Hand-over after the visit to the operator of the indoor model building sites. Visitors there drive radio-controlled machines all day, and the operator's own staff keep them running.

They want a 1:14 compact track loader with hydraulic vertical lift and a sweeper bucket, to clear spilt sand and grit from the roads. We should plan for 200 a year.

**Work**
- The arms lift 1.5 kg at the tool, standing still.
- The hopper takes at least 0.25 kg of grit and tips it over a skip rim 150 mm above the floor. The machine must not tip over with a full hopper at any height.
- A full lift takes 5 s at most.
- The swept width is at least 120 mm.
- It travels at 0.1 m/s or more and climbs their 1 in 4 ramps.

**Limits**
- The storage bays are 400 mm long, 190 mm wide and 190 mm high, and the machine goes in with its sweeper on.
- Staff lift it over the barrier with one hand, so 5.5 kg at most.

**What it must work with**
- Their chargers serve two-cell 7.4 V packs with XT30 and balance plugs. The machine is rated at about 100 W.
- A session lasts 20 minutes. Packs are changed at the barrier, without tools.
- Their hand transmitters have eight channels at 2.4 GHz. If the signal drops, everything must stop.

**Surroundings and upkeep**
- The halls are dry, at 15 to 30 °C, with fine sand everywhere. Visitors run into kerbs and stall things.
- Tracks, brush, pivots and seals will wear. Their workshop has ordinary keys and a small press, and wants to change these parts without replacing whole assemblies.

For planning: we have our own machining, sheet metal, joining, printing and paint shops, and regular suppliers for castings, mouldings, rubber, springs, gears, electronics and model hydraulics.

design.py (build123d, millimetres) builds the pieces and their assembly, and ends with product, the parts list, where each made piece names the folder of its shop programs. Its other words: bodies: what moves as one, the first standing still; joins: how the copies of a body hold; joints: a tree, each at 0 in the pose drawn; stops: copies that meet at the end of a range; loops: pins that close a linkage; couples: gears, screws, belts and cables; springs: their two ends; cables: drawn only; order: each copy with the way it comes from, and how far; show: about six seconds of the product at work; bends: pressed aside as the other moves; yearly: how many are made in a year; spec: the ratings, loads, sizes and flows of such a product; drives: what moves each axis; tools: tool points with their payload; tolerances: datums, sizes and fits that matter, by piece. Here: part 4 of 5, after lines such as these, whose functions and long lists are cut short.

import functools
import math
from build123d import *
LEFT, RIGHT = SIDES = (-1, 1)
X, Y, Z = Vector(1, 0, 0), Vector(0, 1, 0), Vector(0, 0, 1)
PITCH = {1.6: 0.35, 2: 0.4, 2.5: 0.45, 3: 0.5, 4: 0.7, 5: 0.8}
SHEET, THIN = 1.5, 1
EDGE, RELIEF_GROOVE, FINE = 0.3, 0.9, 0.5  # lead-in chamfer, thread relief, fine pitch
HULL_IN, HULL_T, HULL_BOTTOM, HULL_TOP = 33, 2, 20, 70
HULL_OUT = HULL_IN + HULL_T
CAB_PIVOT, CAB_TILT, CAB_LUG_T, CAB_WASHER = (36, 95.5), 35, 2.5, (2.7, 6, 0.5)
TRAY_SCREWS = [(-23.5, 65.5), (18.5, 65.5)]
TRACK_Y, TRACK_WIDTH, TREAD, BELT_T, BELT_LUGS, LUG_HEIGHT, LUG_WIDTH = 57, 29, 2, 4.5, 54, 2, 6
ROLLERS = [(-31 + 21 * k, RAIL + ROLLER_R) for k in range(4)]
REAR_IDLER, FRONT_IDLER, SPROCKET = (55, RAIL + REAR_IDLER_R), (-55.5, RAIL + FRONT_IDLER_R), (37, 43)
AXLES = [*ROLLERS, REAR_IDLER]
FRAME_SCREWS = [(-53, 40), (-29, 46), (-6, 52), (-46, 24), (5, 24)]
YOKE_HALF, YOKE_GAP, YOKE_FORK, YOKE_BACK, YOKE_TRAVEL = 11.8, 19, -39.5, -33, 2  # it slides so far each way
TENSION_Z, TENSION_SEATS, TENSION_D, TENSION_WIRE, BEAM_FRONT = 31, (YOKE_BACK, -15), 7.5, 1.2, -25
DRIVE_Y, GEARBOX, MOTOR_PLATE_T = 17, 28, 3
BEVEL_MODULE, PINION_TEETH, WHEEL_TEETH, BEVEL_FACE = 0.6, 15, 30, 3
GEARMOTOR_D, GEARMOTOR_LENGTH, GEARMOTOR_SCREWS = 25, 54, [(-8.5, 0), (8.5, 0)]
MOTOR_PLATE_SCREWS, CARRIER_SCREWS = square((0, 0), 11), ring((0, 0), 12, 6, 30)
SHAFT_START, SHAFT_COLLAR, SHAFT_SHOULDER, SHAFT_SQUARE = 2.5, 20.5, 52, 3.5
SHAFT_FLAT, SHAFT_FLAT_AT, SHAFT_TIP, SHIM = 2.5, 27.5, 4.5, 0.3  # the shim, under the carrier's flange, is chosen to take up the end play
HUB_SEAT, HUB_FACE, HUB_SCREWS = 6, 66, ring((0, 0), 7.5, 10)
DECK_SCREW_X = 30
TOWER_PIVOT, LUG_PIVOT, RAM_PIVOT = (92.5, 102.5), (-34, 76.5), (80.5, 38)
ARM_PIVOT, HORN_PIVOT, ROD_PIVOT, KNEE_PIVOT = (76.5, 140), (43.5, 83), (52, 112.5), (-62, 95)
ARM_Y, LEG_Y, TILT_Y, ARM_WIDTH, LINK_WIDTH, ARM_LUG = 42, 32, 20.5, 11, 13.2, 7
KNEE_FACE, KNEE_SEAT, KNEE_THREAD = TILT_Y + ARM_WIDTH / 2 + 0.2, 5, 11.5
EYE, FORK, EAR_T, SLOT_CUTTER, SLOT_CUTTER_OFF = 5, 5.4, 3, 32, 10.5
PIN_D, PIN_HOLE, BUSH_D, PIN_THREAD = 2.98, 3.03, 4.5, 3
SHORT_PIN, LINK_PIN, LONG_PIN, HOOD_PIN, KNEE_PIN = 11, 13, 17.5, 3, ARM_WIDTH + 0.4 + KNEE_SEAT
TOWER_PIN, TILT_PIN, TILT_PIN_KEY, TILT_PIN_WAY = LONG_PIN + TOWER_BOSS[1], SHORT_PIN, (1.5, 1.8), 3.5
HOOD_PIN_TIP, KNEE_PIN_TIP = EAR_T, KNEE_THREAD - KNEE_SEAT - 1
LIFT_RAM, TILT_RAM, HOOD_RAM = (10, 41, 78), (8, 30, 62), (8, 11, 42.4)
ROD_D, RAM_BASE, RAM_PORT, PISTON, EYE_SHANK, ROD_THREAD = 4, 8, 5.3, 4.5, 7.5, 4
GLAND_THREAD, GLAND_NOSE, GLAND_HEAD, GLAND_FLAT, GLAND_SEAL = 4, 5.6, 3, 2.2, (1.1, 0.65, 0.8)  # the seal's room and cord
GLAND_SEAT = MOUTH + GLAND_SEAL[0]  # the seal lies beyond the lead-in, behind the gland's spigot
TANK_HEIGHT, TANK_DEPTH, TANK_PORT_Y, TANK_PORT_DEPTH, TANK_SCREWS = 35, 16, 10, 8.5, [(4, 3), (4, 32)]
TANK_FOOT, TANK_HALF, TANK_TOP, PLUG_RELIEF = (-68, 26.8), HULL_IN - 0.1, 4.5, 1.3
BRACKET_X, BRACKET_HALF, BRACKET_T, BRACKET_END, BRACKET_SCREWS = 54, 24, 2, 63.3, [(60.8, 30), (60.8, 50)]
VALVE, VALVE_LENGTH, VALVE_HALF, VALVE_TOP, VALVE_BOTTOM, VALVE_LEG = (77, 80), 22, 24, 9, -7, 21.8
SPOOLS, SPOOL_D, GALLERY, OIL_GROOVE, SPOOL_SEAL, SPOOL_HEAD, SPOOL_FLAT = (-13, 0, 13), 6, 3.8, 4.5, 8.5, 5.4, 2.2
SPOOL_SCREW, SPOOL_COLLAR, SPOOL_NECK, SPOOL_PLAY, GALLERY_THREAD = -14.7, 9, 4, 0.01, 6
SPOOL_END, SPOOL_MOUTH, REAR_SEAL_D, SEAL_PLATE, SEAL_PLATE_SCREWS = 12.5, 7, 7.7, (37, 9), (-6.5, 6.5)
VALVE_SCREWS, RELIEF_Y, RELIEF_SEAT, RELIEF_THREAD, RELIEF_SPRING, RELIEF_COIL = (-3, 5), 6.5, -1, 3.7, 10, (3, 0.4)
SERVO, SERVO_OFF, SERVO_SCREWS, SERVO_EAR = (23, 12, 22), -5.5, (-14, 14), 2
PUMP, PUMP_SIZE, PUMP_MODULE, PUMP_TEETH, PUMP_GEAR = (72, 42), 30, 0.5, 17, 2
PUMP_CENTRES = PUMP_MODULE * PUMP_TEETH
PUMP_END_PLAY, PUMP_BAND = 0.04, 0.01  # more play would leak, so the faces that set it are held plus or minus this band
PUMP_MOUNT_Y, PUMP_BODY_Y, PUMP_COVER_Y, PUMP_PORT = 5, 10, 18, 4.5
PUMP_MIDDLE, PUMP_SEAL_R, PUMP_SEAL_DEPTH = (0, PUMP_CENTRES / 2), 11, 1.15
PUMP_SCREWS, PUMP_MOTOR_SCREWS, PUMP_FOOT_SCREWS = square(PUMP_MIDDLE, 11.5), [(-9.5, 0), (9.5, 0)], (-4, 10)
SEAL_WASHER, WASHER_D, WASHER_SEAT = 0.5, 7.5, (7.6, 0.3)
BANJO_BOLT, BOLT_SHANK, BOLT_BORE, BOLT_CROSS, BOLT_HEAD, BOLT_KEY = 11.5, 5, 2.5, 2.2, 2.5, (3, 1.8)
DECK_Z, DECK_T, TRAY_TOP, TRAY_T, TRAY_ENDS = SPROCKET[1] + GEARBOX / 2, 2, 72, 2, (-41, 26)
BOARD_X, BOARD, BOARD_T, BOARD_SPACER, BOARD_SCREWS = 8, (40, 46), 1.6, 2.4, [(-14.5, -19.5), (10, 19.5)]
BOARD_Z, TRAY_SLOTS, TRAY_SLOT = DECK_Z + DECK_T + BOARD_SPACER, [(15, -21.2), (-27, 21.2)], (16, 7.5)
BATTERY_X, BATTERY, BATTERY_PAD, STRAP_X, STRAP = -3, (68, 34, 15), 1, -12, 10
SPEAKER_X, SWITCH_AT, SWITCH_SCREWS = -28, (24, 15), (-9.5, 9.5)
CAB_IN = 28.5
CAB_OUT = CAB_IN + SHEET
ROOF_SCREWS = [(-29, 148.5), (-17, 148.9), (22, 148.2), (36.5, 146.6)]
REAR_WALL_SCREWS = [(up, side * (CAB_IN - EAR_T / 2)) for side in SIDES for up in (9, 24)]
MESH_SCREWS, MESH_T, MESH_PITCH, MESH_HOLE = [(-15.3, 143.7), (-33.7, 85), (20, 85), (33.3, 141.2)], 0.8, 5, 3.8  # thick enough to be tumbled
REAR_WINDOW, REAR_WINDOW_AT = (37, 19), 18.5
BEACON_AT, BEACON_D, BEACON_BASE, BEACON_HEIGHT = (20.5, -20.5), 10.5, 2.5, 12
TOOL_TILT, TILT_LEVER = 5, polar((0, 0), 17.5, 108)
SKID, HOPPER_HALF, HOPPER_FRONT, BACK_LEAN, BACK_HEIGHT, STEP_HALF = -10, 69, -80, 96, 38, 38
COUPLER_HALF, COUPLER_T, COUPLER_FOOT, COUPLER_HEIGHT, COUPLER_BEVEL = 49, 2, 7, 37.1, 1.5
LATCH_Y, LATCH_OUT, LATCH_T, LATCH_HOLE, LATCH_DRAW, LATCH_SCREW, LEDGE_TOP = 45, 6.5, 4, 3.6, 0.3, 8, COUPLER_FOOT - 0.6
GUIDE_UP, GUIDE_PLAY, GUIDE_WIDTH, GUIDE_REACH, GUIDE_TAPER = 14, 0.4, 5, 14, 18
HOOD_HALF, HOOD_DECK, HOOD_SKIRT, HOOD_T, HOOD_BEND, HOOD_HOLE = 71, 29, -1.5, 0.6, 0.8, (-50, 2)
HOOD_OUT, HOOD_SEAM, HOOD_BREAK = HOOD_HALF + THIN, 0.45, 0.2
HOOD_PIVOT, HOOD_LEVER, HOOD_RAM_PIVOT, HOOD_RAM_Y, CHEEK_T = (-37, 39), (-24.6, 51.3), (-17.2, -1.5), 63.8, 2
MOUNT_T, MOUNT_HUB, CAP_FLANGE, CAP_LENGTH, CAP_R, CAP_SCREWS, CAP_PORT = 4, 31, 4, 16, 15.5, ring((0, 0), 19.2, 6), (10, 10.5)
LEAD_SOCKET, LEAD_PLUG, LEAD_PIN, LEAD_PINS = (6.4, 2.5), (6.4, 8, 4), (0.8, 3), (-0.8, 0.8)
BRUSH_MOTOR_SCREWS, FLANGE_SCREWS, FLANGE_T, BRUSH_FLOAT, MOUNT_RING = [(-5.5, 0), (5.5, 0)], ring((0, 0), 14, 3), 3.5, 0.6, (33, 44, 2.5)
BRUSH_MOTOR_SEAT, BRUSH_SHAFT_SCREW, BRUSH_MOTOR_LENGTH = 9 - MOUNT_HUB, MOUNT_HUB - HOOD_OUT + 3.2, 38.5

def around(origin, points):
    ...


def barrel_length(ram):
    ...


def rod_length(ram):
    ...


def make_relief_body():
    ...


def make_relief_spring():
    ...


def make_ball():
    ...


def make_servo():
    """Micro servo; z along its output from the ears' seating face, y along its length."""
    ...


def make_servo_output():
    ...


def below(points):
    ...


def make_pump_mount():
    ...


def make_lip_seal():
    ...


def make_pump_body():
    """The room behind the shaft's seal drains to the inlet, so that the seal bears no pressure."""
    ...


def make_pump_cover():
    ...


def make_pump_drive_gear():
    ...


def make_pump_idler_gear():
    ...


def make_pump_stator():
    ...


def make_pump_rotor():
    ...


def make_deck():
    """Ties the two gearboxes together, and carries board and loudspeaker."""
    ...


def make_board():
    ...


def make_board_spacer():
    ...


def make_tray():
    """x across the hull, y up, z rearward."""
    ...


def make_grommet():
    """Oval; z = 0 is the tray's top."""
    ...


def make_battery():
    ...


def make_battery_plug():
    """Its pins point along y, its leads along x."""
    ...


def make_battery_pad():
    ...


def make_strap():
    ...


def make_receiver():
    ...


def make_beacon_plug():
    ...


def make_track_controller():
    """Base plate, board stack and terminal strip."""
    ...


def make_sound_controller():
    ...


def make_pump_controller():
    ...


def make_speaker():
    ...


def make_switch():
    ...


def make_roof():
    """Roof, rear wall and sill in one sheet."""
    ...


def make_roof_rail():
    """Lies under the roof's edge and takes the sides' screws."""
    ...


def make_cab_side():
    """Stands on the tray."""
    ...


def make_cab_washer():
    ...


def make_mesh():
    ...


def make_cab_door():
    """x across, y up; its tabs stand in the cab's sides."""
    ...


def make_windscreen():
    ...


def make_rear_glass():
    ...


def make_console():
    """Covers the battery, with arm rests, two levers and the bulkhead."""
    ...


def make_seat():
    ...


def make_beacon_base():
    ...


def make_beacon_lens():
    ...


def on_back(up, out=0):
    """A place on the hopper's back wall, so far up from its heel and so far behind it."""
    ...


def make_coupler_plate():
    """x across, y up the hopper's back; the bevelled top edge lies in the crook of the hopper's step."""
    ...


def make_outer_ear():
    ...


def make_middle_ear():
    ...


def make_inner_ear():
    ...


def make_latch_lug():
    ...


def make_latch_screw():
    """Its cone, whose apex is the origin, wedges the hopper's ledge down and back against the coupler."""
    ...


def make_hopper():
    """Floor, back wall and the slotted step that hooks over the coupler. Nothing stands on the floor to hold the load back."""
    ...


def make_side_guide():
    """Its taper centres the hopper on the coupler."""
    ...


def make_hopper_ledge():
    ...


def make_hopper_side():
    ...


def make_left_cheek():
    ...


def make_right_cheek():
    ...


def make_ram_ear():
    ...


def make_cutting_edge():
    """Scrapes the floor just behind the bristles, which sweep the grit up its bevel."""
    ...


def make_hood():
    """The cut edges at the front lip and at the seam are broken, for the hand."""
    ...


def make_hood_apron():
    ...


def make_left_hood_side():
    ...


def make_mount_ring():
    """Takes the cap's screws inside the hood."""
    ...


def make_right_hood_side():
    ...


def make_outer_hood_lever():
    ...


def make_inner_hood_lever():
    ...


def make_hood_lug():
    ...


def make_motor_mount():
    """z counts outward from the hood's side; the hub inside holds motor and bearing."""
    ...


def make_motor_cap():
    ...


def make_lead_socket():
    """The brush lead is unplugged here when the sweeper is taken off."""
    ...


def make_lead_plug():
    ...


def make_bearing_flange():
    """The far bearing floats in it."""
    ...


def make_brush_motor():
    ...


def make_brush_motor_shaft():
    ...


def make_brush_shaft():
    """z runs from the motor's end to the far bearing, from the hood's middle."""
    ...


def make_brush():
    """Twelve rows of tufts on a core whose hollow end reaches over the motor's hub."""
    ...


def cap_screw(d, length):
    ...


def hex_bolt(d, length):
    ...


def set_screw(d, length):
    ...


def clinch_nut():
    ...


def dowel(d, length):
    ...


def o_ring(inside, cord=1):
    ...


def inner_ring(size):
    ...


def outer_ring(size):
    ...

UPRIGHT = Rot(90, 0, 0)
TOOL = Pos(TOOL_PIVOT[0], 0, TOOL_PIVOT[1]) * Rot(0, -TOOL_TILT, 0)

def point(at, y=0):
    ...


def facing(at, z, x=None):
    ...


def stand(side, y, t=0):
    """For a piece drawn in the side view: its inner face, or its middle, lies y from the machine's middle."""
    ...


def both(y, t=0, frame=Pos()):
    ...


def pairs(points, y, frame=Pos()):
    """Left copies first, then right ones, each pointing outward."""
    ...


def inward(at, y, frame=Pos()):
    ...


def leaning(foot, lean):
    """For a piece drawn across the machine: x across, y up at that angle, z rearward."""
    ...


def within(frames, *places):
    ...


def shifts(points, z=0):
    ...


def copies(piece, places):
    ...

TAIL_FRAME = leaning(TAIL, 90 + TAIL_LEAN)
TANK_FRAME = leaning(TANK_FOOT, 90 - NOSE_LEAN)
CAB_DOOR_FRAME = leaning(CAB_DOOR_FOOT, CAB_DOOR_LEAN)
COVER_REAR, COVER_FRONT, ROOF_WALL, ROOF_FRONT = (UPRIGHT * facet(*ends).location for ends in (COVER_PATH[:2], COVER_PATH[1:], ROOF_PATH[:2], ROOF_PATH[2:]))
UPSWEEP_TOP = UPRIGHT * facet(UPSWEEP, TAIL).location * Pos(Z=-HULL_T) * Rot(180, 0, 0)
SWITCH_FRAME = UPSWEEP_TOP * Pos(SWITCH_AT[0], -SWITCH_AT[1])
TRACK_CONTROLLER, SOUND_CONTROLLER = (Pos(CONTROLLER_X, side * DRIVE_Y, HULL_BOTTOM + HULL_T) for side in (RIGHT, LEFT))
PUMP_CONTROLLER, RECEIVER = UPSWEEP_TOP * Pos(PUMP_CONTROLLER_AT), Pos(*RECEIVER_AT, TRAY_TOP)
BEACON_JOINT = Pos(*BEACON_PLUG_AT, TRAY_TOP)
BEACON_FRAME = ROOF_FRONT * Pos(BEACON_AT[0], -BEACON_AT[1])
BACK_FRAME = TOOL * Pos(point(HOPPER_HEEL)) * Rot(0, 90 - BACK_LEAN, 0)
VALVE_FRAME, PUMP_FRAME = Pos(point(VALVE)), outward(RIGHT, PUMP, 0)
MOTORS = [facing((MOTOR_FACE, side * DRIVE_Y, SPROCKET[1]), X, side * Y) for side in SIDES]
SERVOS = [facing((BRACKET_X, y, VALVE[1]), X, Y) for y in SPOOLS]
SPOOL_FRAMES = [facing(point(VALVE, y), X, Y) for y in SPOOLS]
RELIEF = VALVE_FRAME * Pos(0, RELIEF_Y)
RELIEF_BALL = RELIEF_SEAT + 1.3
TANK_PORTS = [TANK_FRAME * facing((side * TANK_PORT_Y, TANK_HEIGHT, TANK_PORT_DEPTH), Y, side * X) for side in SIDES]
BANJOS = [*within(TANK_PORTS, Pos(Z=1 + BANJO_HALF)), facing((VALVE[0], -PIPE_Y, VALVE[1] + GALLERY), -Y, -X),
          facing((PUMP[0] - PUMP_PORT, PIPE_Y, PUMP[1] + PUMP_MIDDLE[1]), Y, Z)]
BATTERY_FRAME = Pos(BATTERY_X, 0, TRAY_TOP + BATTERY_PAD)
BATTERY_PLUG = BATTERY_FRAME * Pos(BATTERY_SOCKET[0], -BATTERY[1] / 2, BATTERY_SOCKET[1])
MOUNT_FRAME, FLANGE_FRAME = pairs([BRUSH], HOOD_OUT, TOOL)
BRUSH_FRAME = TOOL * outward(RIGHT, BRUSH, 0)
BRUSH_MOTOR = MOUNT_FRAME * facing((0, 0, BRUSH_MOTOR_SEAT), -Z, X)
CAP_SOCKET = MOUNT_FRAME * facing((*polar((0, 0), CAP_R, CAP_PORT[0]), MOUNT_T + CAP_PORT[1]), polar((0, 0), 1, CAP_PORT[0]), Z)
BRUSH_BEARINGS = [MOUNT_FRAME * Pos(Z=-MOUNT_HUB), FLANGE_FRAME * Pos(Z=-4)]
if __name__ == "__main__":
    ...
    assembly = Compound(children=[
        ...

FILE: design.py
        *copies(cap_screw(2, 4), [SPOOL_FRAMES[1] * Pos(y, 0, VALVE_LENGTH / 2 + THIN) for y in SEAL_PLATE_SCREWS]),  # Seal plate screw
        RELIEF * Pos(Z=VALVE_TOP) * make_relief_body(),  # Relief body-1
        RELIEF * Pos(Z=RELIEF_BALL) * make_ball(),  # Relief ball-1
        RELIEF * Pos(Z=RELIEF_BALL + 1.02) * make_relief_spring(),  # Relief spring-1
        RELIEF * Pos(Z=RELIEF_BALL + 1.02 + RELIEF_SPRING + 4) * set_screw(4, 4),  # Relief screw-1
        *copies(make_servo(), SERVOS),  # Servo
        *copies(make_servo_output(), SERVOS),  # Servo output
        *copies(cap_screw(2, 4), within(SERVOS, *[facing((0, SERVO_OFF + y, -SERVO_EAR), -Z) for y in SERVO_SCREWS])),  # Servo screw
        PUMP_FRAME * Pos(Z=PUMP_MOUNT_Y) * make_pump_mount(),  # Pump mount-1
        *copies(cap_screw(2, 5), [facing((BRACKET_X, (PUMP_MOUNT_Y + PUMP_BODY_Y) / 2, PUMP[1] + z), -X) for z in PUMP_FOOT_SCREWS]),  # Pump foot screw
        PUMP_FRAME * Pos(Z=PUMP_MOUNT_Y) * make_pump_stator(),  # Pump stator-1
        PUMP_FRAME * Pos(Z=PUMP_MOUNT_Y) * Rot(Z=-90) * make_pump_rotor(),  # Pump rotor-1
        *copies(cap_screw(3, 6), within([PUMP_FRAME], *shifts(PUMP_MOTOR_SCREWS, PUMP_BODY_Y - 3.2))),  # Pump motor screw
        PUMP_FRAME * Pos(Z=PUMP_BODY_Y) * make_pump_body(),  # Pump body-1
        PUMP_FRAME * Pos(Z=PUMP_BODY_Y) * make_lip_seal(),  # Pump shaft seal-1
        PUMP_FRAME * Pos(0, -PUMP_CENTRES, PUMP_BODY_Y) * dowel(3, PUMP_COVER_Y - PUMP_BODY_Y),  # Pump idler pin-1
        PUMP_FRAME * Pos(Z=PUMP_COVER_Y - PUMP_GEAR + PUMP_END_PLAY / 2) * Rot(Z=-90) * make_pump_drive_gear(),  # Pump drive gear-1
        PUMP_FRAME * Pos(0, -PUMP_CENTRES, PUMP_COVER_Y - PUMP_GEAR + PUMP_END_PLAY / 2) * Rot(Z=-90) * make_pump_idler_gear(),  # Pump idler gear-1
        PUMP_FRAME * Pos(Z=PUMP_COVER_Y) * make_pump_cover(),  # Pump cover-1
        PUMP_FRAME * Pos(0, -PUMP_MIDDLE[1], PUMP_COVER_Y + 0.55) * o_ring(20, 1.5),  # Pump cover seal-1
        *copies(cap_screw(2.5, 16), within([PUMP_FRAME], *shifts(below(PUMP_SCREWS), VALVE_HALF - 2.5))),  # Pump screw

        Pos(Z=DECK_Z) * make_deck(),  # Deck-1
        *copies(cap_screw(2, 5), [Pos(DECK_SCREW_X, side * DRIVE_Y, DECK_Z + DECK_T) for side in SIDES]),  # Deck screw
        Pos(BOARD_X, 0, BOARD_Z) * make_board(),  # Board-1
        *copies(make_board_spacer(), shifts(around((BOARD_X, 0), BOARD_SCREWS), BOARD_Z - BOARD_SPACER)),  # Board spacer
        *copies(cap_screw(2, 6), shifts(around((BOARD_X, 0), BOARD_SCREWS), BOARD_Z + BOARD_T)),  # Board screw
        Pos(SPEAKER_X, 0, DECK_Z + DECK_T) * make_speaker(),  # Loudspeaker-1
        facing((0, 0, 0), X, Y) * make_tray(),  # Tray-1
        *copies(cap_screw(2, 4), pairs(TRAY_SCREWS, HULL_OUT)),  # Tray screw
        *copies(make_grommet(), shifts(TRAY_SLOTS, TRAY_TOP)),  # Grommet
        Pos(BATTERY_X, 0, TRAY_TOP) * make_battery_pad(),  # Battery pad-1
        BATTERY_FRAME * make_battery(),  # Battery-1
        BATTERY_PLUG * make_battery_plug(),  # Battery plug-1
        Pos(STRAP_X, 0, TRAY_TOP) * make_strap(),  # Strap-1
        RECEIVER * make_receiver(),  # Receiver-1
        BEACON_JOINT * make_beacon_plug(),  # Beacon plug-1
        TRACK_CONTROLLER * make_track_controller(),  # Track controller-1
        SOUND_CONTROLLER * make_sound_controller(),  # Sound controller-1
        PUMP_CONTROLLER * make_pump_controller(),  # Pump controller-1
        SWITCH_FRAME * make_switch(),  # Main switch-1
        *copies(cap_screw(2, 4), [SWITCH_FRAME * facing((0, y, -HULL_T), -Z) for y in SWITCH_SCREWS]),  # Switch screw

        UPRIGHT * make_roof(),  # Roof-1
        *copies(make_roof_rail(), both(CAB_IN - EAR_T, EAR_T)),  # Roof rail
        *copies(make_cab_side(), both(CAB_IN, SHEET)),  # Cab side
        *copies(hex_bolt(1.6, 4), pairs(ROOF_SCREWS, CAB_OUT)),  # Roof bolt
        *copies(hex_bolt(1.6, 4), within([ROOF_WALL], *shifts(REAR_WALL_SCREWS))),  # Rear wall bolt

        *copies(make_mesh(), both(CAB_OUT, MESH_T)),  # Mesh
        *copies(hex_bolt(1.6, 3), pairs(MESH_SCREWS, CAB_OUT + MESH_T)),  # Mesh bolt
        *copies(clinch_nut(), inward(CAB_PIVOT, CAB_IN)),  # Cab nut
        *copies(make_cab_washer(), [*pairs([CAB_PIVOT], CAB_OUT), *pairs([CAB_PIVOT], HULL_IN)]),  # Cab washer
        *copies(cap_screw(2.5, 8), pairs([CAB_PIVOT], HULL_IN + CAB_WASHER[2])),  # Cab screw
        CAB_DOOR_FRAME * make_cab_door(),  # Cab door-1
        CAB_DOOR_FRAME * Pos(Z=THIN) * make_windscreen(),  # Windscreen-1
        ROOF_WALL * Pos(REAR_WINDOW_AT, 0, -2 * THIN) * make_rear_glass(),  # Rear glass-1
        UPRIGHT * make_console(),  # Console-1
        UPRIGHT * make_seat(),  # Seat-1
        BEACON_FRAME * make_beacon_base(),  # Beacon base-1
        BEACON_FRAME * Pos(Z=BEACON_BASE) * make_beacon_lens(),  # Beacon lens-1

        TOOL * leaning(on_back(COUPLER_FOOT), BACK_LEAN) * make_coupler_plate(),  # Coupler plate-1
        *copies(make_inner_ear(), both(TILT_Y - FORK / 2 - EAR_T, EAR_T, TOOL)),  # Inner ear
        *copies(make_middle_ear(), both(TILT_Y + FORK / 2, EAR_T, TOOL)),  # Middle ear
        *copies(make_outer_ear(), both(LEG_Y + ARM_WIDTH / 2 + 0.3, EAR_T, TOOL)),  # Outer ear
        *copies(make_latch_lug(), [BACK_FRAME * Pos(0, side * LATCH_Y, COUPLER_FOOT + 0.2) for side in SIDES]),  # Latch lug
        *copies(make_latch_screw(), [BACK_FRAME * Pos(LATCH_OUT, side * LATCH_Y, LEDGE_TOP - LATCH_HOLE / 2 + LATCH_DRAW) for side in SIDES]),  # Latch screw
        TOOL * UPRIGHT * make_hopper(),  # Hopper-1
        BACK_FRAME * Pos(Z=LEDGE_TOP - EAR_T) * make_hopper_ledge(),  # Hopper ledge-1
        *copies(make_side_guide(), within([BACK_FRAME], Pos(Z=GUIDE_UP + EAR_T) * Rot(180, 0, 0), Pos(Z=GUIDE_UP))),  # Side guide
        *copies(make_hopper_side(), both(HOPPER_HALF, THIN, TOOL)),  # Hopper side
        TOOL * stand(LEFT, HOOD_OUT - CHEEK_T, CHEEK_T) * make_left_cheek(),  # Left cheek-1
        TOOL * stand(RIGHT, HOOD_OUT - CHEEK_T, CHEEK_T) * make_right_cheek(),  # Right cheek-1
        TOOL * stand(LEFT, HOOD_OUT - LONG_PIN) * make_ram_ear(),  # Ram ear-1
        TOOL * Pos(Z=SKID) * make_cutting_edge(),  # Cutting edge-1
        TOOL * UPRIGHT * make_hood(),  # Hood-1
        TOOL * UPRIGHT * make_hood_apron(),  # Hood apron-1
        TOOL * stand(LEFT, HOOD_HALF, THIN) * make_left_hood_side(),  # Left hood side-1
        TOOL * stand(RIGHT, HOOD_HALF, THIN) * make_right_hood_side(),  # Right hood side-1
        TOOL * stand(LEFT, HOOD_RAM_Y + FORK / 2) * make_outer_hood_lever(),  # Outer hood lever-1
        TOOL * stand(LEFT, HOOD_RAM_Y - FORK / 2 - EAR_T) * make_inner_hood_lever(),  # Inner hood lever-1
        TOOL * stand(RIGHT, HOOD_RAM_Y + FORK / 2, EAR_T) * make_hood_lug(),  # Hood lug-1
        MOUNT_FRAME * Pos(Z=-THIN - MOUNT_RING[2]) * make_mount_ring(),  # Mount ring-1
        MOUNT_FRAME * make_motor_mount(),  # Motor mount-1
        MOUNT_FRAME * Pos(Z=MOUNT_T) * make_motor_cap(),  # Motor cap-1
        *copies(cap_screw(2.5, 10), within([MOUNT_FRAME], *shifts(CAP_SCREWS, MOUNT_T + CAP_FLANGE - 2))),  # Cap screw
        CAP_SOCKET * make_lead_socket(),  # Lead socket-1
        CAP_SOCKET * Pos(Z=LEAD_SOCKET[1]) * make_lead_plug(),  # Lead plug-1
        BRUSH_MOTOR * make_brush_motor(),  # Brush motor-1
        BRUSH_MOTOR * make_brush_motor_shaft(),  # Brush motor shaft-1
        *copies(cap_screw(2, 4), within([BRUSH_MOTOR], *shifts(BRUSH_MOTOR_SCREWS, SHEET))),  # Brush motor screw
        FLANGE_FRAME * make_bearing_flange(),  # Bearing flange-1
        *copies(cap_screw(1.6, 5), within([FLANGE_FRAME], *shifts(FLANGE_SCREWS, FLANGE_T))),  # Flange screw
        *copies(inner_ring(688), BRUSH_BEARINGS),  # Brush bearing inner
        *copies(outer_ring(688), BRUSH_BEARINGS),  # Brush bearing outer
        BRUSH_FRAME * make_brush_shaft(),  # Brush shaft-1
        BRUSH_FRAME * make_brush(),  # Brush-1
        BRUSH_FRAME * facing((11, 0, BRUSH_SHAFT_SCREW), X) * set_screw(3, 10),  # Brush set screw-1
    ])


# ---------------------------------------------------------------- the product

BLUE, CREAM, BLACK = "#0c3f8f paint", "#e6dfc3 paint", "black paint"
STEEL, TURNED, STAINLESS, ALUMINIUM, BRASS = "mild steel S235", "free-cutting steel 11SMnPb30", "stainless steel 303", "aluminium 6061-T6", "brass C360"


def made(material, finish, *names, **words):
    return {name: {"folder": name.lower().replace(" ", "_"), "material": material, "finish": finish, **words} for name in names}


def bought(what, *names, **words):
    return {name: {"bought": what, **words} for name in names}


def thread(male, d, start, end, pitch=None):
    return {"male": male, "d": d, "pitch": pitch or PITCH[d], "from": list(start), "to": list(end)}


def sockets(d, points, depth):
    return [thread(False, d, (*p, 0), (*p, -depth)) for p in points]


pieces = {
    **made(STEEL, CREAM, "Hull floor", "Hull side", "Ledge", "Cab lug", "Outer track plate", "Idler cover", "Access cover", "Hub cap", "Roof", "Roof rail", "Cab side", "Mesh",
           "Cab door", "Nose plate", "Side guide", "Cutting edge",
           "Coupler plate", "Inner ear", "Middle ear", "Outer ear", "Latch lug", "Hopper", "Hopper ledge", "Hopper side", "Left cheek", "Right cheek", "Ram ear", "Hood",
           "Hood apron",
           "Left hood side", "Right hood side", "Mount ring", "Outer hood lever", "Inner hood lever", "Hood lug"),
    **made(STEEL, BLUE, "Tower plate", "Tower boss", "Tower back", "Door lug", "Shelf", "Lug base", "Inner lug ear", "Outer lug ear", "Engine cover", "Control link"),
    **made(STEEL, BLACK, "Left inner track plate", "Right inner track plate"),
    **made(STEEL, "zinc steel", "Bracket", "Seal plate"),
    **made("aluminium 5052-H32", "aluminium", "Deck", "Tray"),
    **made("aluminium A356", BLUE, "Left arm", "Right arm"),
    **made("brass CC754S", BLUE, "Rear door"),
    **made(ALUMINIUM, BLUE, "Left rear link", "Right rear link", "Rear cross tube", "Front cross tube"),
    **made(ALUMINIUM, CREAM, "Left track beam", "Right track beam", "Yoke", "Motor mount", "Motor cap", "Bearing flange"),
    **made(ALUMINIUM, BLACK, "Exhaust", "Beacon base"),
    **made(ALUMINIUM, "anodised aluminium", "Roller", "Rear idler", "Front idler", "Valve block"),
    **made(ALUMINIUM, "aluminium", "Brush shaft", "Bearing spacer", "Axle spacer", "Idler spacer", "Idler sleeve", "Motor plate", "Bearing carrier", "Pump mount"),
    **made(TURNED, "nickel", "Axle"),
    **made(STEEL, "nickel", "Rod eye"),
    **made(STEEL, "oiled steel", "Shim"),
    **made(TURNED, "oiled steel", "Drive shaft", "Spool", "Pump drive gear"),
    **made("phosphor bronze", "bronze", "Pump idler gear"),
    **made("alloy steel 42CrMo4", "nickel", "Short pin", "Link pin", "Long pin", "Knee pin", "Hood pin", "Tilt pin", "Tower pin", "Banjo bolt"),
    **made(STAINLESS, "stainless steel", "Lift rod", "Tilt rod", "Hood rod"),
    **made(BRASS, "brass", "Gearbox", "Eye bush", "Lug bush", "Arm bush", "Knee bush", "Tower bush", "Hood bush", "Cab bush", "Lift piston", "Small piston", "Banjo",
           "Return port", "Pickup", "Filler plug", "Relief body", "Pump body", "Pump cover", "Board spacer"),
    **made(BRASS, BLUE, "Lift barrel", "Lift gland"),
    **made(BRASS, "nickel", "Tilt barrel"),
    **made(BRASS, CREAM, "Tilt gland", "Hood gland", folder="small_gland"),
    **made(BRASS, CREAM, "Hood barrel", "Tank", "Sprocket"),
    **made("brass C260", CREAM, "Tank lid"),
    **made("brass C260", "brass", "Suction pipe", "Return pipe"),
    **made("spring steel", "steel", "Tension spring", "Relief spring"),
    **made("rubber NR", "black rubber", "Track"),
    **made("acrylic", "clear", "Windscreen", "Rear glass", "Tail lens"),
    **made("acrylic", "#f07010 plastic", "Amber lens", "Beacon lens"),
    **made("PA12", "black plastic", "Console", "Seat"),
    **made("FR4", "green", "Board"),
    **bought("ISO4762 M1.6x4", "Hub screw", "Clip screw"),
    **bought("ISO4762 M1.6x5", "Flange screw", finish="blackened steel"),
    **bought("ISO4762 M2x4", "Cover screw", "Bracket screw", "Servo screw", "Brush motor screw", "Tray screw", "Switch screw", "Nose screw", "Seal plate screw",
             finish="blackened steel"),
    **bought("ISO4762 M2x5", "Frame screw", "Tank screw", "Valve screw", "Pump foot screw", "Deck screw", finish="blackened steel"),
    **bought("ISO4762 M2x6", "Motor plate screw", "Board screw"),
    **bought("ISO4762 M2x12", "Carrier screw"),
    **bought("ISO4762 M2.5x6", "Door screw", finish="blackened steel"),
    **bought("ISO4762 M2.5x8", "Cab screw", finish="blackened steel"),
    **bought("NYLON M2.5", "Cab washer"),
    **bought("ISO4762 M2.5x10", "Cap screw", finish="blackened steel"),
    **bought("ISO4762 M2.5x16", "Pump screw"),
    **bought("ISO4762 M3x5", "Exhaust screw"),
    **bought("ISO4762 M3x6", "Pump motor screw"),
    **bought("ISO4762 M3x16", "Tube screw", finish="zinc steel"),
    **bought("ISO4762 M3x30", "Beam bolt"),
    **bought("ISO4017 M1.6x3", "Mesh bolt", "Yoke bolt"),
    **bought("ISO4017 M1.6x4", "Roof bolt", "Rear wall bolt"),
    **bought("ISO4017 M1.6x5", "Access bolt"),
    **bought("ISO4017 M2.5x6", "Axle bolt"),
    **bought("ISO10642 M3x6", "Gearmotor screw"),
    **bought("ISO10642 M3x10", "Axle screw"),
    **bought("ISO4026 M2x3", "Spool screw"),
    **bought("ISO4026 M3x4", "Bevel set screw", "Gallery plug"),
    **bought("ISO4026 M3x10", "Brush set screw"),
    **bought("ISO4026 M4x4", "Relief screw"),
    **bought("cone-point set screw M4 x 8 with locking patch", "Latch screw", material="steel", finish="blackened steel", grams=0.5,
             threads=[thread(True, 4, (0, 0, LATCH_SCREW + 0.2), (0, 0, 2))]),
    **bought("ISO10511 M3", "Sprocket nut"),
    **bought("CLINCH M2.5", "Cab nut"),
    **bought("copper sealing washer 5 x 7.5 x 0.5", "Sealing washer", material="copper", finish="copper", grams=0.1),
    **bought("ISO2338 3x8", "Pump idler pin"),
    **bought("ISO2338 4x35", "Idler axle", "Guide rod"),
    **bought("endless aramid cord band 24 x 0.5, 329 long, rubberised", "Cord ply", material="fabric", finish="black fabric", grams=4, flexible=True),
    **bought("BALL 3", "Relief ball"),
    **bought("ball bearing 684-2RS 4 x 9 x 4", "Wheel bearing inner", "Wheel bearing outer", material="steel", finish="steel"),
    **bought("ball bearing 685-2RS 5 x 11 x 5", "Shaft bearing inner", "Shaft bearing outer", material="steel", finish="steel"),
    **bought("ball bearing 688-2RS 8 x 16 x 5", "Brush bearing inner", "Brush bearing outer", material="steel", finish="steel"),
    **{name: {"bought": f"ORING {size}", "material": "rubber NBR"} for name, size in (("Lift piston seal", "8x1"), ("Small piston seal", "6.2x1"), ("Rod seal", "4x1"), ("Spool seal", "4.2x1"),
                                                                                       ("Rear spool seal", "6x1"), ("Lift gland seal", "10.2x0.8"), ("Small gland seal", "8.2x0.8"),
                                                                                       ("Pump cover seal", "20x1.5"))},
    **bought("radial lip seal 3 x 8 x 2.5", "Pump shaft seal", material="rubber NBR", finish="black rubber", grams=0.2),
    **bought("suction strainer 6.8 x 8, 100 um gauze", "Strainer", material="brass", finish="brass", grams=0.2),
    **bought("sintered filter 2 x 2", "Breather", material="bronze", finish="bronze", grams=0.04),
    **bought("LED 3", "Lamp"),
    **bought("DC gear motor 25 mm, 51:1, 7.4 V 3 A", "Gearmotor", finish="steel", grams=88, threads=sockets(3, GEARMOTOR_SCREWS, 5)),
    **bought("DC gear motor 25 mm, 51:1, 7.4 V 3 A", "Gearmotor shaft", finish="steel", grams=1.8),
    **bought("bevel gear module 0.6, 15 teeth, 4 mm D bore", "Bevel pinion", material="steel", finish="steel", grams=2),
    **bought("bevel gear module 0.6, 30 teeth, 6 mm bore", "Bevel wheel", material="steel", finish="steel", grams=8,
             threads=[thread(False, 3, (3, 0, SHAFT_FLAT_AT - DRIVE_Y), (6, 0, SHAFT_FLAT_AT - DRIVE_Y))]),
    **bought("DC gear motor 16 mm, 30:1, 7.4 V 1.2 A", "Brush motor", finish="steel", grams=29, threads=sockets(2, BRUSH_MOTOR_SCREWS, 3.5)),
    **bought("DC gear motor 16 mm, 30:1, 7.4 V 1.2 A", "Brush motor shaft", finish="steel", grams=1),
    **bought("brushless outrunner motor 2208 with flatted shaft, 800 rpm/V, 7.4 V 6 A", "Pump stator", finish="black anodised aluminium", grams=22, threads=sockets(3, PUMP_MOTOR_SCREWS, 4.8)),
    **bought("brushless outrunner motor 2208 with flatted shaft, 800 rpm/V, 7.4 V 6 A", "Pump rotor", finish="#d07818 paint", grams=17),
    **bought("micro servo, metal gears, 5 V 0.22 N m", "Servo", finish="black plastic", grams=12.5),
    **bought("micro servo, metal gears, 5 V 0.22 N m", "Servo output", finish="brass", grams=1),
    **bought("hydraulic elbow M3 with sleeve for hose 2.5 x 1.5", "Elbow", material="brass", finish="nickel", grams=1, threads=[thread(True, 3, (0, 0, 0), (0, 0, -2.5))]),
    **bought("hydraulic twin elbow M3 with sleeve for hose 2.5 x 1.5", "Twin elbow", material="brass", finish="brass", grams=1.6, threads=[thread(True, 3, (0, 0, 0), (0, 0, -2.5))]),
    **bought("hydraulic quick coupling M5 with sleeve for hose 2.5 x 1.5", "Coupling socket", material="brass", finish="brass", grams=4, threads=[thread(True, 5, (0, 0, 0), (0, 0, -3.3))]),
    **bought("hose nipple M5 with sleeve for hose 2.5 x 1.5", "Coupling nipple", material="brass", finish="nickel", grams=2, threads=[thread(True, 5, (0, 0, 0), (0, 0, -3.3))]),
    **bought("miniature panel socket M5, 2 poles, 3 A", "Lead socket", material="PA6", finish="black plastic", grams=0.5, threads=[thread(True, 5, (0, 0, 0), (0, 0, -3))]),
    **bought("miniature latching plug, 2 poles, 3 A, with cable grip", "Lead plug", material="PA6", finish="black plastic", grams=0.7),
    **bought("roller brush 60 x 133, polypropylene tufts", "Brush", material="PP", finish="black plastic", grams=38),
    **bought("P-clip 7.6 x 2.7", "Hose clip", material="PA6", finish="black plastic", grams=0.1),
    **bought("oval grommet 16 x 7.5 for 2 mm sheet", "Grommet", material="rubber EPDM", finish="black rubber", grams=0.3),
    **bought("self-adhesive foam pad 1 mm", "Battery pad", material="foam", finish="black rubber", grams=0.3),
    **bought("XT30 plug, right-angled", "Battery plug", material="PA6", finish="yellow plastic", grams=1.3),
    **bought("in-line plug and socket, 2 poles, 1 A", "Beacon plug", material="PA6", finish="white plastic", grams=0.3),
    **bought("hard-case lithium-polymer battery 2S 7.4 V 1300 mAh 20C with protection, thermistor and balance socket", "Battery", finish="#3050a0 plastic", grams=72),
    **bought("hook-and-loop strap 10 mm", "Strap", material="fabric", finish="black fabric", grams=1, flexible=True),
    **bought("radio receiver 2.4 GHz 8 channels 5 V with failsafe", "Receiver", finish="black plastic", grams=6),
    **bought("dual track controller 7.4 V 2 x 10 A with 5 V 3 A regulator", "Track controller", finish="green plastic", grams=16),
    **bought("sound controller 7.4 V 2 W, no regulator output", "Sound controller", finish="black plastic", grams=9),
    **bought("brushless speed controller 7.4 V 12 A, no regulator output", "Pump controller", finish="black plastic", grams=8),
    **bought("loudspeaker 24 mm 8 ohm 2 W", "Loudspeaker", finish="steel", grams=6),
    **bought("slide switch 0.5 A", "Main switch", finish="black plastic", grams=4, threads=[thread(False, 2, (0, y, 0), (0, y, 1.5)) for y in SWITCH_SCREWS]),
}


def male(d, start, end, pitch=None):
    return [thread(True, d, (0, 0, start), (0, 0, end), pitch)]


def female(d, start, end, *points, pitch=None):
    return [thread(False, d, (*p, start), (*p, end), pitch) for p in points or [(0, 0)]]


# Threads by which made pieces screw together
THREADS = {
    "Hull side": female(3, 0, HULL_T, TOWER_PIVOT, RAM_PIVOT),
    "Drive shaft": male(3, SHAFT_SHOULDER + HUB_SEAT - 0.2 + SHAFT_TIP, SHAFT_SHOULDER + HUB_SEAT - 0.2 + RELIEF_GROOVE),
    "Rod eye": [thread(False, 3, (0, -EYE_SHANK, 0), (0, ROD_THREAD - EYE_SHANK, 0))],
    "Tank": [thread(False, 5, (0, TANK_HEIGHT, TANK_PORT_DEPTH), (0, TANK_HEIGHT - TANK_TOP, TANK_PORT_DEPTH))],
    "Filler plug": male(5, -TANK_TOP, -PLUG_RELIEF),
    "Banjo bolt": male(5, -BANJO_BOLT, -BOLT_SHANK),
    "Valve block": [thread(False, 5, (0, WASHER_SEAT[1] - VALVE_HALF, GALLERY), (0, GALLERY_THREAD - VALVE_HALF, GALLERY)),
                    *female(5, VALVE_TOP, VALVE_TOP - RELIEF_THREAD - 1, (0, RELIEF_Y), pitch=FINE)],
    "Relief body": male(5, -RELIEF_THREAD, -RELIEF_GROOVE, FINE),
    "Pump cover": female(5, 0, VALVE_HALF - PUMP_COVER_Y - WASHER_SEAT[1], (-PUMP_PORT, -PUMP_MIDDLE[1])),
    **{name: female(5, 1, 1 - GALLERY_THREAD) for name in ("Return port", "Pickup")},
    **{name: female(3, 0, PISTON) for name in ("Lift piston", "Small piston")},
    **{f"{name} pin": male(3, -length, PIN_THREAD - length) for name, length in (("Short", SHORT_PIN), ("Link", LINK_PIN), ("Long", LONG_PIN), ("Tower", TOWER_PIN),
                                                                                   ("Tilt", TILT_PIN))},
    "Hood pin": male(3, -HOOD_PIN - HOOD_PIN_TIP, -HOOD_PIN - RELIEF_GROOVE),
    "Knee pin": male(3, -KNEE_PIN - KNEE_PIN_TIP, -KNEE_PIN - RELIEF_GROOVE),
    **{name: female(3, 0, EAR_T, *points) for name, *points in (("Inner lug ear", LUG_PIVOT), ("Middle ear", (0, 0)), ("Inner ear", TILT_LEVER), ("Ram ear", HOOD_RAM_PIVOT),
                                                                ("Outer hood lever", HOOD_PIVOT), ("Inner hood lever", HOOD_LEVER), ("Hood lug", HOOD_PIVOT))},
}
for word, way in (("Left", 1), ("Right", -1)):
    THREADS[f"{word} arm"] = female(3, way * (ARM_Y - ARM_WIDTH / 2), way * (ARM_Y - FORK / 2), HORN_PIVOT,
                                    ROD_PIVOT) + female(3, way * (KNEE_FACE + KNEE_SEAT), way * (KNEE_FACE + KNEE_THREAD), KNEE_PIVOT)
    THREADS[f"{word} rear link"] = female(3, -way * LINK_WIDTH / 2, -way * (ARM_LUG / 2 + 0.2), ARM_PIVOT)
for word, ram in (("Lift", LIFT_RAM), ("Tilt", TILT_RAM), ("Hood", HOOD_RAM)):
    THREADS[f"{word} barrel"] = female(ram[0] + 1, barrel_length(ram) - GLAND_SEAT, barrel_length(ram) - GLAND_THREAD, pitch=FINE)
    THREADS[f"{word} gland"] = male(ram[0] + 1, -GLAND_THREAD, -GLAND_SEAT, FINE)
    THREADS[f"{word} rod"] = male(3, PISTON - ROD_THREAD, PISTON - RELIEF_GROOVE) + male(3, rod_length(ram), rod_length(ram) - ROD_THREAD + RELIEF_GROOVE)
for name, threads in THREADS.items():
    pieces[name]["threads"] = threads


def named(name, *numbers):
    return [f"{name}-{k}" for k in numbers]


def first(name, count):
    return named(name, *range(1, count + 1))


def share(name, k, count):
    """The k-th run of so many copies: the left side's for k = 1, the right side's for k = 2."""
    return named(name, *range((k - 1) * count + 1, k * count + 1))


bodies, joins, joints, loops, couples, drives, order = {"frame": []}, [], [], [], [], [], []
stops, springs, bends = [], [], []


def join(how, base, *others):
    joins.extend([other, base, how] for other in others)


def locked(base, *others):
    join("glue", base, *others)


def hinge(name, on, at, *members, axis=Y, **words):
    """A body that turns on another; the joint has the body's name."""
    bodies[name] = list(members)
    joints.append({"name": name, "type": "hinge", "on": on, "moves": name, "at": list(at), "axis": list(axis), **words})


def put(names, way, travel=40):
    return {"put": [names] if isinstance(names, str) else names, "from": list(way), "travel": travel}


def lead(names, *moves):
    return {"put": [names] if isinstance(names, str) else names, "path": [list(move) for move in moves]}


def group(name, start, *steps):
    return {"group": name, "steps": [{"put": [start]}, *steps]}


def axis_of(place):
    return Plane(place).z_dir


HANDS = [(1, LEFT, "left"), (2, RIGHT, "right")]
TOOL_UP, BACK_UP, BACK_OUT, TAIL_OUT = axis_of(TOOL), axis_of(BACK_FRAME), Plane(BACK_FRAME).x_dir, axis_of(TAIL_FRAME)
TANK_UP, COVER_UP = axis_of(TANK_PORTS[0]), axis_of(COVER_FRONT)

steps = []
for k, side, word in HANDS:
    out = side * Y
    join("solder", f"Hull side-{k}", "Hull floor-1", f"Tower back-{k}", f"Shelf-{k}", f"Ledge-{k}", f"Cab lug-{k}", f"Lug base-{k}")
    join("solder", f"Tower plate-{k}", f"Tower back-{k}", f"Shelf-{k}", f"Tower boss-{k}")
    join("solder", f"Tower back-{k}", f"Door lug-{k}")
    join("solder", f"Lug base-{k}", f"Inner lug ear-{k}", f"Outer lug ear-{k}")
    join("press", f"Cab lug-{k}", f"Cab bush-{k}")
    steps += [put(f"Hull side-{k}", out), put([f"Tower back-{k}", f"Shelf-{k}", f"Lug base-{k}"], out), put(f"Tower plate-{k}", out), put(f"Tower boss-{k}", out),
              put([f"Ledge-{k}", f"Cab lug-{k}"], Z, 60), put([f"Inner lug ear-{k}", f"Outer lug ear-{k}"], Z), put(f"Door lug-{k}", X)]
order += [group("hull", "Hull floor-1", *steps, put("Cab bush-1", -Y), put("Cab bush-2", Y)), {"put": ["@hull"]}, put(["Track controller-1", "Sound controller-1"], Z, 100)]
join("glue", "Hull floor-1", "Track controller-1", "Sound controller-1", "Pump controller-1")  # foam tape

# Track drives
for k, side, word in HANDS:
    out, (near, far) = side * Y, (2 * k - 1, 2 * k)
    hinge(f"{word} track", "frame", point(SPROCKET, side * TRACK_Y), f"Drive shaft-{k}", f"Bevel wheel-{k}", f"Bevel set screw-{k}", *share("Shaft bearing inner", k, 2),
          f"Sprocket-{k}", f"Sprocket nut-{k}", f"Hub cap-{k}", *share("Hub screw", k, len(HUB_SCREWS)))
    hinge(f"{word} pinion", "frame", MOTORS[k - 1].position, f"Gearmotor shaft-{k}", f"Bevel pinion-{k}", axis=X)
    couples.append({"follows": f"{word} pinion", "drive": f"{word} track", "ratio": side * WHEEL_TEETH / PINION_TEETH, "between": [f"Bevel pinion-{k}", f"Bevel wheel-{k}"]})
    drives.append({"joint": f"{word} track", "by": [f"Gearmotor-{k}", f"Gearmotor shaft-{k}"], "rated": 0.45, "peak": 1.4, "speed": 470})
    join("glue", f"Gearmotor shaft-{k}", f"Bevel pinion-{k}")  # retaining compound; the flat carries the torque
    join("press", f"Drive shaft-{k}", *share("Shaft bearing inner", k, 2))
    order += [
        group(f"{word} motor", f"Motor plate-{k}", put([f"Gearmotor-{k}", f"Gearmotor shaft-{k}"], -X), put(share("Gearmotor screw", k, 2), X), put(f"Bevel pinion-{k}", X)),
        group(f"{word} gearbox", f"Gearbox-{k}", put(f"@{word} motor", -X), put(share("Motor plate screw", k, 4), -X, 60)),
        lead(f"@{word} gearbox", -30 * X, 70 * Z),
        group(f"{word} track frame", f"{word.title()} inner track plate-1", put(share("Axle", k, len(AXLES)), out), put(share("Axle screw", k, len(AXLES)), -out)),
        put(f"@{word} track frame", out), put(share("Frame screw", k, len(FRAME_SCREWS)), out),
        group(f"{word} shaft", f"Drive shaft-{k}", put(f"Bevel wheel-{k}", out, 50), put(f"Bevel set screw-{k}", X),
              *[put([f"Shaft bearing outer-{n}", f"Shaft bearing inner-{n}"], way, 50) for n, way in ((near, -out), (far, out))]),
        put(f"@{word} shaft", out, 60),
        group(f"{word} carrier", f"Bearing carrier-{k}", put(f"Shim-{k}", -out)), put(f"@{word} carrier", out),
        put(share("Carrier screw", k, len(CARRIER_SCREWS)), out)]

# Tank, pump and valves
join("solder", "Tank-1", "Tank lid-1", "Return port-1", "Pickup-1")  # soft solder
join("solder", "Return pipe-1", "Banjo-1", "Banjo-3")
join("solder", "Suction pipe-1", "Banjo-2", "Banjo-4")
join("solder", "Pickup-1", "Strainer-1")
join("glue", "Filler plug-1", "Breather-1")  # epoxy, on the rim only
join("press", "Pump body-1", "Pump idler pin-1", "Pump shaft seal-1")
# The transmitter mixes the three valve sticks into the pump's channel, so that it runs only while a valve is open.
hinge("pump", "frame", point(PUMP), "Pump rotor-1", "Pump drive gear-1", axis=-Y)
hinge("pump idler", "frame", point(PUMP, PUMP_COVER_Y - PUMP_GEAR / 2) + PUMP_CENTRES * Z, "Pump idler gear-1", axis=-Y)
couples.append({"follows": "pump idler", "drive": "pump", "ratio": -1, "between": ["Pump idler gear-1", "Pump drive gear-1"]})
drives.append({"joint": "pump", "by": ["Pump stator-1", "Pump rotor-1"], "rated": 0.05, "peak": 0.07, "speed": 18000})
steps = []
for k, circuit in enumerate(("lift", "tool", "tilt"), 1):
    hinge(f"{circuit} valve", "frame", SPOOL_FRAMES[k - 1].position, f"Spool-{k}", f"Spool screw-{k}", f"Servo output-{k}", f"Spool seal-{k}", axis=X, range=[-45, 45])
    drives.append({"joint": f"{circuit} valve", "by": [f"Servo-{k}", f"Servo output-{k}"], "rated": 0.1, "peak": 0.22, "speed": 500})
    order.append(group(f"{circuit} spool", f"Spool-{k}", put(f"Spool seal-{k}", X)))
    steps.append(put([f"Servo-{k}", f"Servo output-{k}"], -X))
# The inner sealing washers lie in their seats with a dab of grease; the outer ones go in on their bolts.
order += [
    group("pickup", "Pickup-1", put("Strainer-1", -TANK_UP)), group("filler plug", "Filler plug-1", put("Breather-1", -TANK_UP)),
    group("tank", "Tank-1", put("Tank lid-1", axis_of(TANK_FRAME)), put("Return port-1", TANK_UP), put("@pickup", TANK_UP)), put("@tank", Z, 60),
    *[put(share("Tank screw", k, 2), side * Y) for k, side, _ in HANDS],
    group("valves", "Valve block-1", *[put(f"@{circuit} spool", -X) for circuit in ("lift", "tool", "tilt")], put(first("Rear spool seal", 3), X), put("Seal plate-1", X),
          put(first("Seal plate screw", 2), X), put("Gallery plug-1", -Y), put(["Gallery plug-2", "Elbow-14"], Y),
          put(["Elbow-11", "Twin elbow-1", "Twin elbow-2"], Z), put(["Elbow-12", "Twin elbow-3", "Twin elbow-4"], -Z),
          *[put(f"Relief {piece}-1", Z) for piece in ("ball", "body", "spring", "screw")]),
    group("return line", "Return pipe-1", put("Banjo-1", Y), put("Banjo-3", X)),
    group("suction line", "Suction pipe-1", put("Banjo-2", -Y), put("Banjo-4", -Z)),
    *[group(f"banjo bolt {k}", f"Banjo bolt-{k}", put(f"Sealing washer-{2 * k}", -axis_of(place))) for k, place in enumerate(BANJOS, 1)],
    group("pump body", "Pump body-1", put("Pump shaft seal-1", -Y), put("Pump idler pin-1", Y)),
    group("pump", "Pump mount-1", put(["Pump stator-1", "Pump rotor-1"], -Y), put(first("Pump motor screw", 2), Y), put("@pump body", Y),
          *[put(f"Pump {piece}-1", Y) for piece in ("drive gear", "idler gear", "cover seal", "cover")], put(first("Pump screw", 4), Y),
          put("Elbow-13", Y), *[put(name, Y) for name in ("Sealing washer-7", "@suction line", "@banjo bolt 4")]),
    group("hydraulic unit", "Bracket-1", lead("@pump", 3 * X, 70 * Z), put(first("Pump foot screw", 2), -X), put("@valves", X), put(first("Valve screw", 4), -X), *steps,
          put(first("Servo screw", 6), -X), put(first("Spool screw", 3), Z), *[put(name, -Y) for name in ("Sealing washer-5", "@return line", "@banjo bolt 3")]),
    put(named("Sealing washer", 1, 3), TANK_UP), lead("@hydraulic unit", 14 * Z, 180 * X), put("@banjo bolt 1", TANK_UP), put("@banjo bolt 2", TANK_UP),
    *[put(share("Bracket screw", k, 2), side * Y) for k, side, _ in HANDS]]

# Electrics and rear door. Its lamps are plugged into the board before the tray covers it; the beacon's plug lies on the tray.
join("glue", "Rear door-1", *first("Tail lens", 2), "Amber lens-1", *first("Lamp", 3))
join("glue", "Deck-1", "Loudspeaker-1")
join("glue", "Tray-1", "Receiver-1", "Battery pad-1", "Beacon plug-1")  # foam tape
join("snap", "Tray-1", *first("Grommet", 2))
join("press", "Battery-1", "Battery plug-1")  # plugged in by hand
join("tie", "Strap-1", "Battery-1", "Tray-1")
order += [
    lead(["Pump controller-1", "Main switch-1"], 3.6 * axis_of(UPSWEEP_TOP), 40 * Plane(UPSWEEP_TOP).x_dir), put(first("Switch screw", 2), -axis_of(UPSWEEP_TOP), 15),
    lead("Deck-1", 1 * Z, -3 * X, 60 * Z), put("@filler plug", TANK_UP), put([*first("Deck screw", 2), "Loudspeaker-1"], Z, 60),
    put(first("Board spacer", 2), Z, 60), put("Board-1", Z, 60), put(first("Board screw", 2), Z, 60),
    group("rear door", "Rear door-1", put([*first("Tail lens", 2), "Amber lens-1"], TAIL_OUT), put(first("Lamp", 3), -TAIL_OUT)), put("@rear door", TAIL_OUT),
    put("Door screw-1", -Y), put("Door screw-2", Y), put("Nose plate-1", -axis_of(TANK_FRAME)), put(first("Nose screw", 2), -axis_of(TANK_FRAME)),
    group("battery tray", "Tray-1", put(first("Grommet", 2), Z), put("Battery pad-1", Z), put(["Battery-1", "Receiver-1", "Beacon plug-1"], Z), {"put": ["Strap-1"], "in_place": "wound"}),
    put("@battery tray", Z, 60), lead("Battery plug-1", -6 * Y, 30 * Z),
    *[put(share("Tray screw", k, 2), side * Y) for k, side, _ in HANDS]]

# Undercarriage
for k, side, word in HANDS:
    out, count, tensioner = side * Y, len(AXLES) + 1, f"{word} tensioner"
    wheels = [*share("Roller", k, len(ROLLERS)), f"Rear idler-{k}", f"Front idler-{k}"]
    for j, (name, at) in enumerate(zip(wheels, [*AXLES, FRONT_IDLER]), 1):
        a, b = (k - 1) * count + j, (k + 1) * count + j
        hinge(f"{word} wheel {j}", tensioner if j == count else "frame", point(at, side * TRACK_Y), name, *named("Wheel bearing outer", a, b))
        couples.append({"follows": f"{word} wheel {j}", "drive": f"{word} track", "between": [f"Sprocket-{k}", name], "belt": f"Track-{k}"})
        join("press", name, *named("Wheel bearing outer", a, b))
        inner, outer = (put([f"Wheel bearing outer-{n}", f"Wheel bearing inner-{n}"], way, 15) for n, way in ((a, -out), (b, out)))
        order.append(group(f"{word} wheel {j}", name, inner, put(f"Bearing spacer-{a}", out, 20), outer))
    # The spring's 60 N hold 30 N in each strand, against the 17 N at which a track slips on the floor.
    bodies[tensioner] = [f"Yoke-{k}", f"Idler axle-{k}", f"Guide rod-{k}", f"Idler sleeve-{k}", *share("Idler spacer", k, 2), f"Bearing spacer-{a}", *named("Wheel bearing inner", a, b)]
    joints.append({"name": tensioner, "type": "slide", "on": "frame", "moves": tensioner, "at": list(point(FRONT_IDLER, side * TRACK_Y)), "axis": list(X),
                   "range": [-YOKE_TRAVEL, YOKE_TRAVEL]})
    stops += [{"joint": tensioner, "at": way * YOKE_TRAVEL, "between": [f"Idler axle-{k}", f"Outer track plate-{k}"]} for way in SIDES]
    springs.append({"copy": f"Tension spring-{k}", "from": [tensioner, [TENSION_SEATS[0], side * TRACK_Y, TENSION_Z]], "to": ["frame", [TENSION_SEATS[1], side * TRACK_Y, TENSION_Z]]})
    bends += [[f"Track-{k}", f"Front idler-{k}"], [f"Cord ply-{k}", f"Front idler-{k}"]]
    join("press", f"Idler axle-{k}", f"Yoke-{k}", *named("Wheel bearing inner", a, b))
    join("press", f"Yoke-{k}", f"Guide rod-{k}")
    join("overmould", f"Cord ply-{k}", f"Track-{k}")
    order += [
        *[put(f"@{word} wheel {j}", out) for j in range(1, count)], put(share("Axle spacer", k, len(AXLES)), out),
        put(f"{word.title()} track beam-1", out), put(share("Beam bolt", k, 2), out), put(f"Tension spring-{k}", -X, 25),
        group(f"{word} yoke", f"Yoke-{k}", put(f"Guide rod-{k}", X), put(f"@{word} wheel {count}", -X), put(share("Idler spacer", k, 2), -X), put(f"Idler axle-{k}", out),
              put(f"Idler sleeve-{k}", -out)), put(f"@{word} yoke", -X),
        group(f"{word} belt", f"Cord ply-{k}", {"put": [f"Track-{k}"], "in_place": "poured"}),  # vulcanised round the cords in its mould
        {"put": [f"@{word} belt"], "in_place": "wound"},  # the endless belt is laid on slack, and the sprocket goes in with the idler pushed back
        put(f"Sprocket-{k}", out), put(f"Sprocket nut-{k}", out), put(f"Hub cap-{k}", out), put(share("Hub screw", k, len(HUB_SCREWS)), out),
        put(f"Outer track plate-{k}", out), put([*share("Axle bolt", k, len(AXLES)), f"Idler cover-{k}", *share("Access cover", k, 2)], out),
        put([*share("Yoke bolt", k, 3), *share("Access bolt", k, 4)], out)]

# Cab and engine cover
BEACON_UP = axis_of(BEACON_FRAME)
# The cab is tilted by hand, to charge or change the battery and to top up the oil; nylon washers under its pivot screws hold it where it is left.
CAB_PARTS = {"Roof": 1, "Roof rail": 2, "Cab side": 2, "Roof bolt": 2 * len(ROOF_SCREWS), "Rear wall bolt": len(REAR_WALL_SCREWS), "Mesh": 2, "Mesh bolt": 2 * len(MESH_SCREWS),
             "Cab nut": 2, "Cab screw": 2, "Cab door": 1, "Windscreen": 1, "Rear glass": 1, "Console": 1, "Seat": 1, "Beacon base": 1, "Beacon lens": 1}
hinge("cab", "frame", point(CAB_PIVOT), *[name for piece, count in CAB_PARTS.items() for name in first(piece, count)], "Lamp-4", range=[0, CAB_TILT],
      holds_by=["Cab washer-1", "Cab side-1"])
stops += [{"joint": "cab", "at": 0, "between": ["Cab side-1", "Tray-1"]}, {"joint": "cab", "at": CAB_TILT, "between": ["Roof-1", "Engine cover-1"]}]
join("glue", "Roof-1", "Rear glass-1", "Beacon base-1")
join("glue", "Beacon base-1", "Beacon lens-1", "Lamp-4")
join("glue", "Cab door-1", "Windscreen-1")
for k, _, _ in HANDS:
    join("press", f"Cab side-{k}", f"Cab nut-{k}")
    locked(f"Cab nut-{k}", f"Cab screw-{k}")
join("glue", "Console-1", "Seat-1", *first("Cab side", 2))
order += [
    group("roof", "Roof-1", put("Roof rail-1", -Y), put("Roof rail-2", Y), put(first("Rear wall bolt", 4), axis_of(ROOF_WALL))),
    group("cab door", "Cab door-1", put("Windscreen-1", axis_of(CAB_DOOR_FRAME))),
    group("interior", "Console-1", put("Seat-1", Z)),
    *[group(f"{word} cab side", f"Cab side-{k}", put(f"Cab nut-{k}", -side * Y)) for k, side, word in HANDS],
    group("cab", "@roof", put("Rear glass-1", -axis_of(ROOF_WALL), 10), *[put(name, BEACON_UP) for name in ("Beacon base-1", "Lamp-4", "Beacon lens-1")],
          put("@left cab side", -Y), put(share("Roof bolt", 1, 4), -Y), put("@cab door", Y, 70), put("@interior", Y, 70), put("@right cab side", Y), put(share("Roof bolt", 2, 4), Y),
          *[step for k, side, _ in HANDS for step in (put(f"Mesh-{k}", side * Y), put([*share("Mesh bolt", k, 4), f"Cab washer-{k}"], side * Y))]),  # the washers stick with grease
    put("@cab", Z, 90), *[put(name, side * Y) for k, side, _ in HANDS for name in (f"Cab washer-{2 + k}", f"Cab screw-{k}")],
    group("engine cover", "Engine cover-1", put("Exhaust-1", axis_of(COVER_REAR)), put("Exhaust screw-1", -axis_of(COVER_REAR))), put("@engine cover", COVER_UP),
    put(first("Cover screw", 4), COVER_UP)]

# Lift linkage, coupler and sweeper
COUPLER_PARTS = [name for piece in ("Inner ear", "Middle ear", "Outer ear", "Latch lug") for name in first(piece, 2)]
HOOD_LUGS = ["Outer hood lever-1", "Inner hood lever-1", "Hood lug-1"]
hinge("rear links", "frame", point(TOWER_PIVOT), "Left rear link-1", "Right rear link-1", "Rear cross tube-1", *first("Tube screw", 2), *named("Tower bush", 3, 4),
      *first("Link pin", 2))
hinge("arms", "rear links", point(ARM_PIVOT), "Left arm-1", "Right arm-1", "Front cross tube-1", *named("Tube screw", 3, 4), *first("Lug bush", 2), *named("Arm bush", 2, 3),
      *named("Short pin", 3, 4, 5, 6), *first("Knee pin", 2), *first("Coupling socket", 2), *first("Coupling nipple", 2), *first("Hose clip", 4), *first("Clip screw", 4))
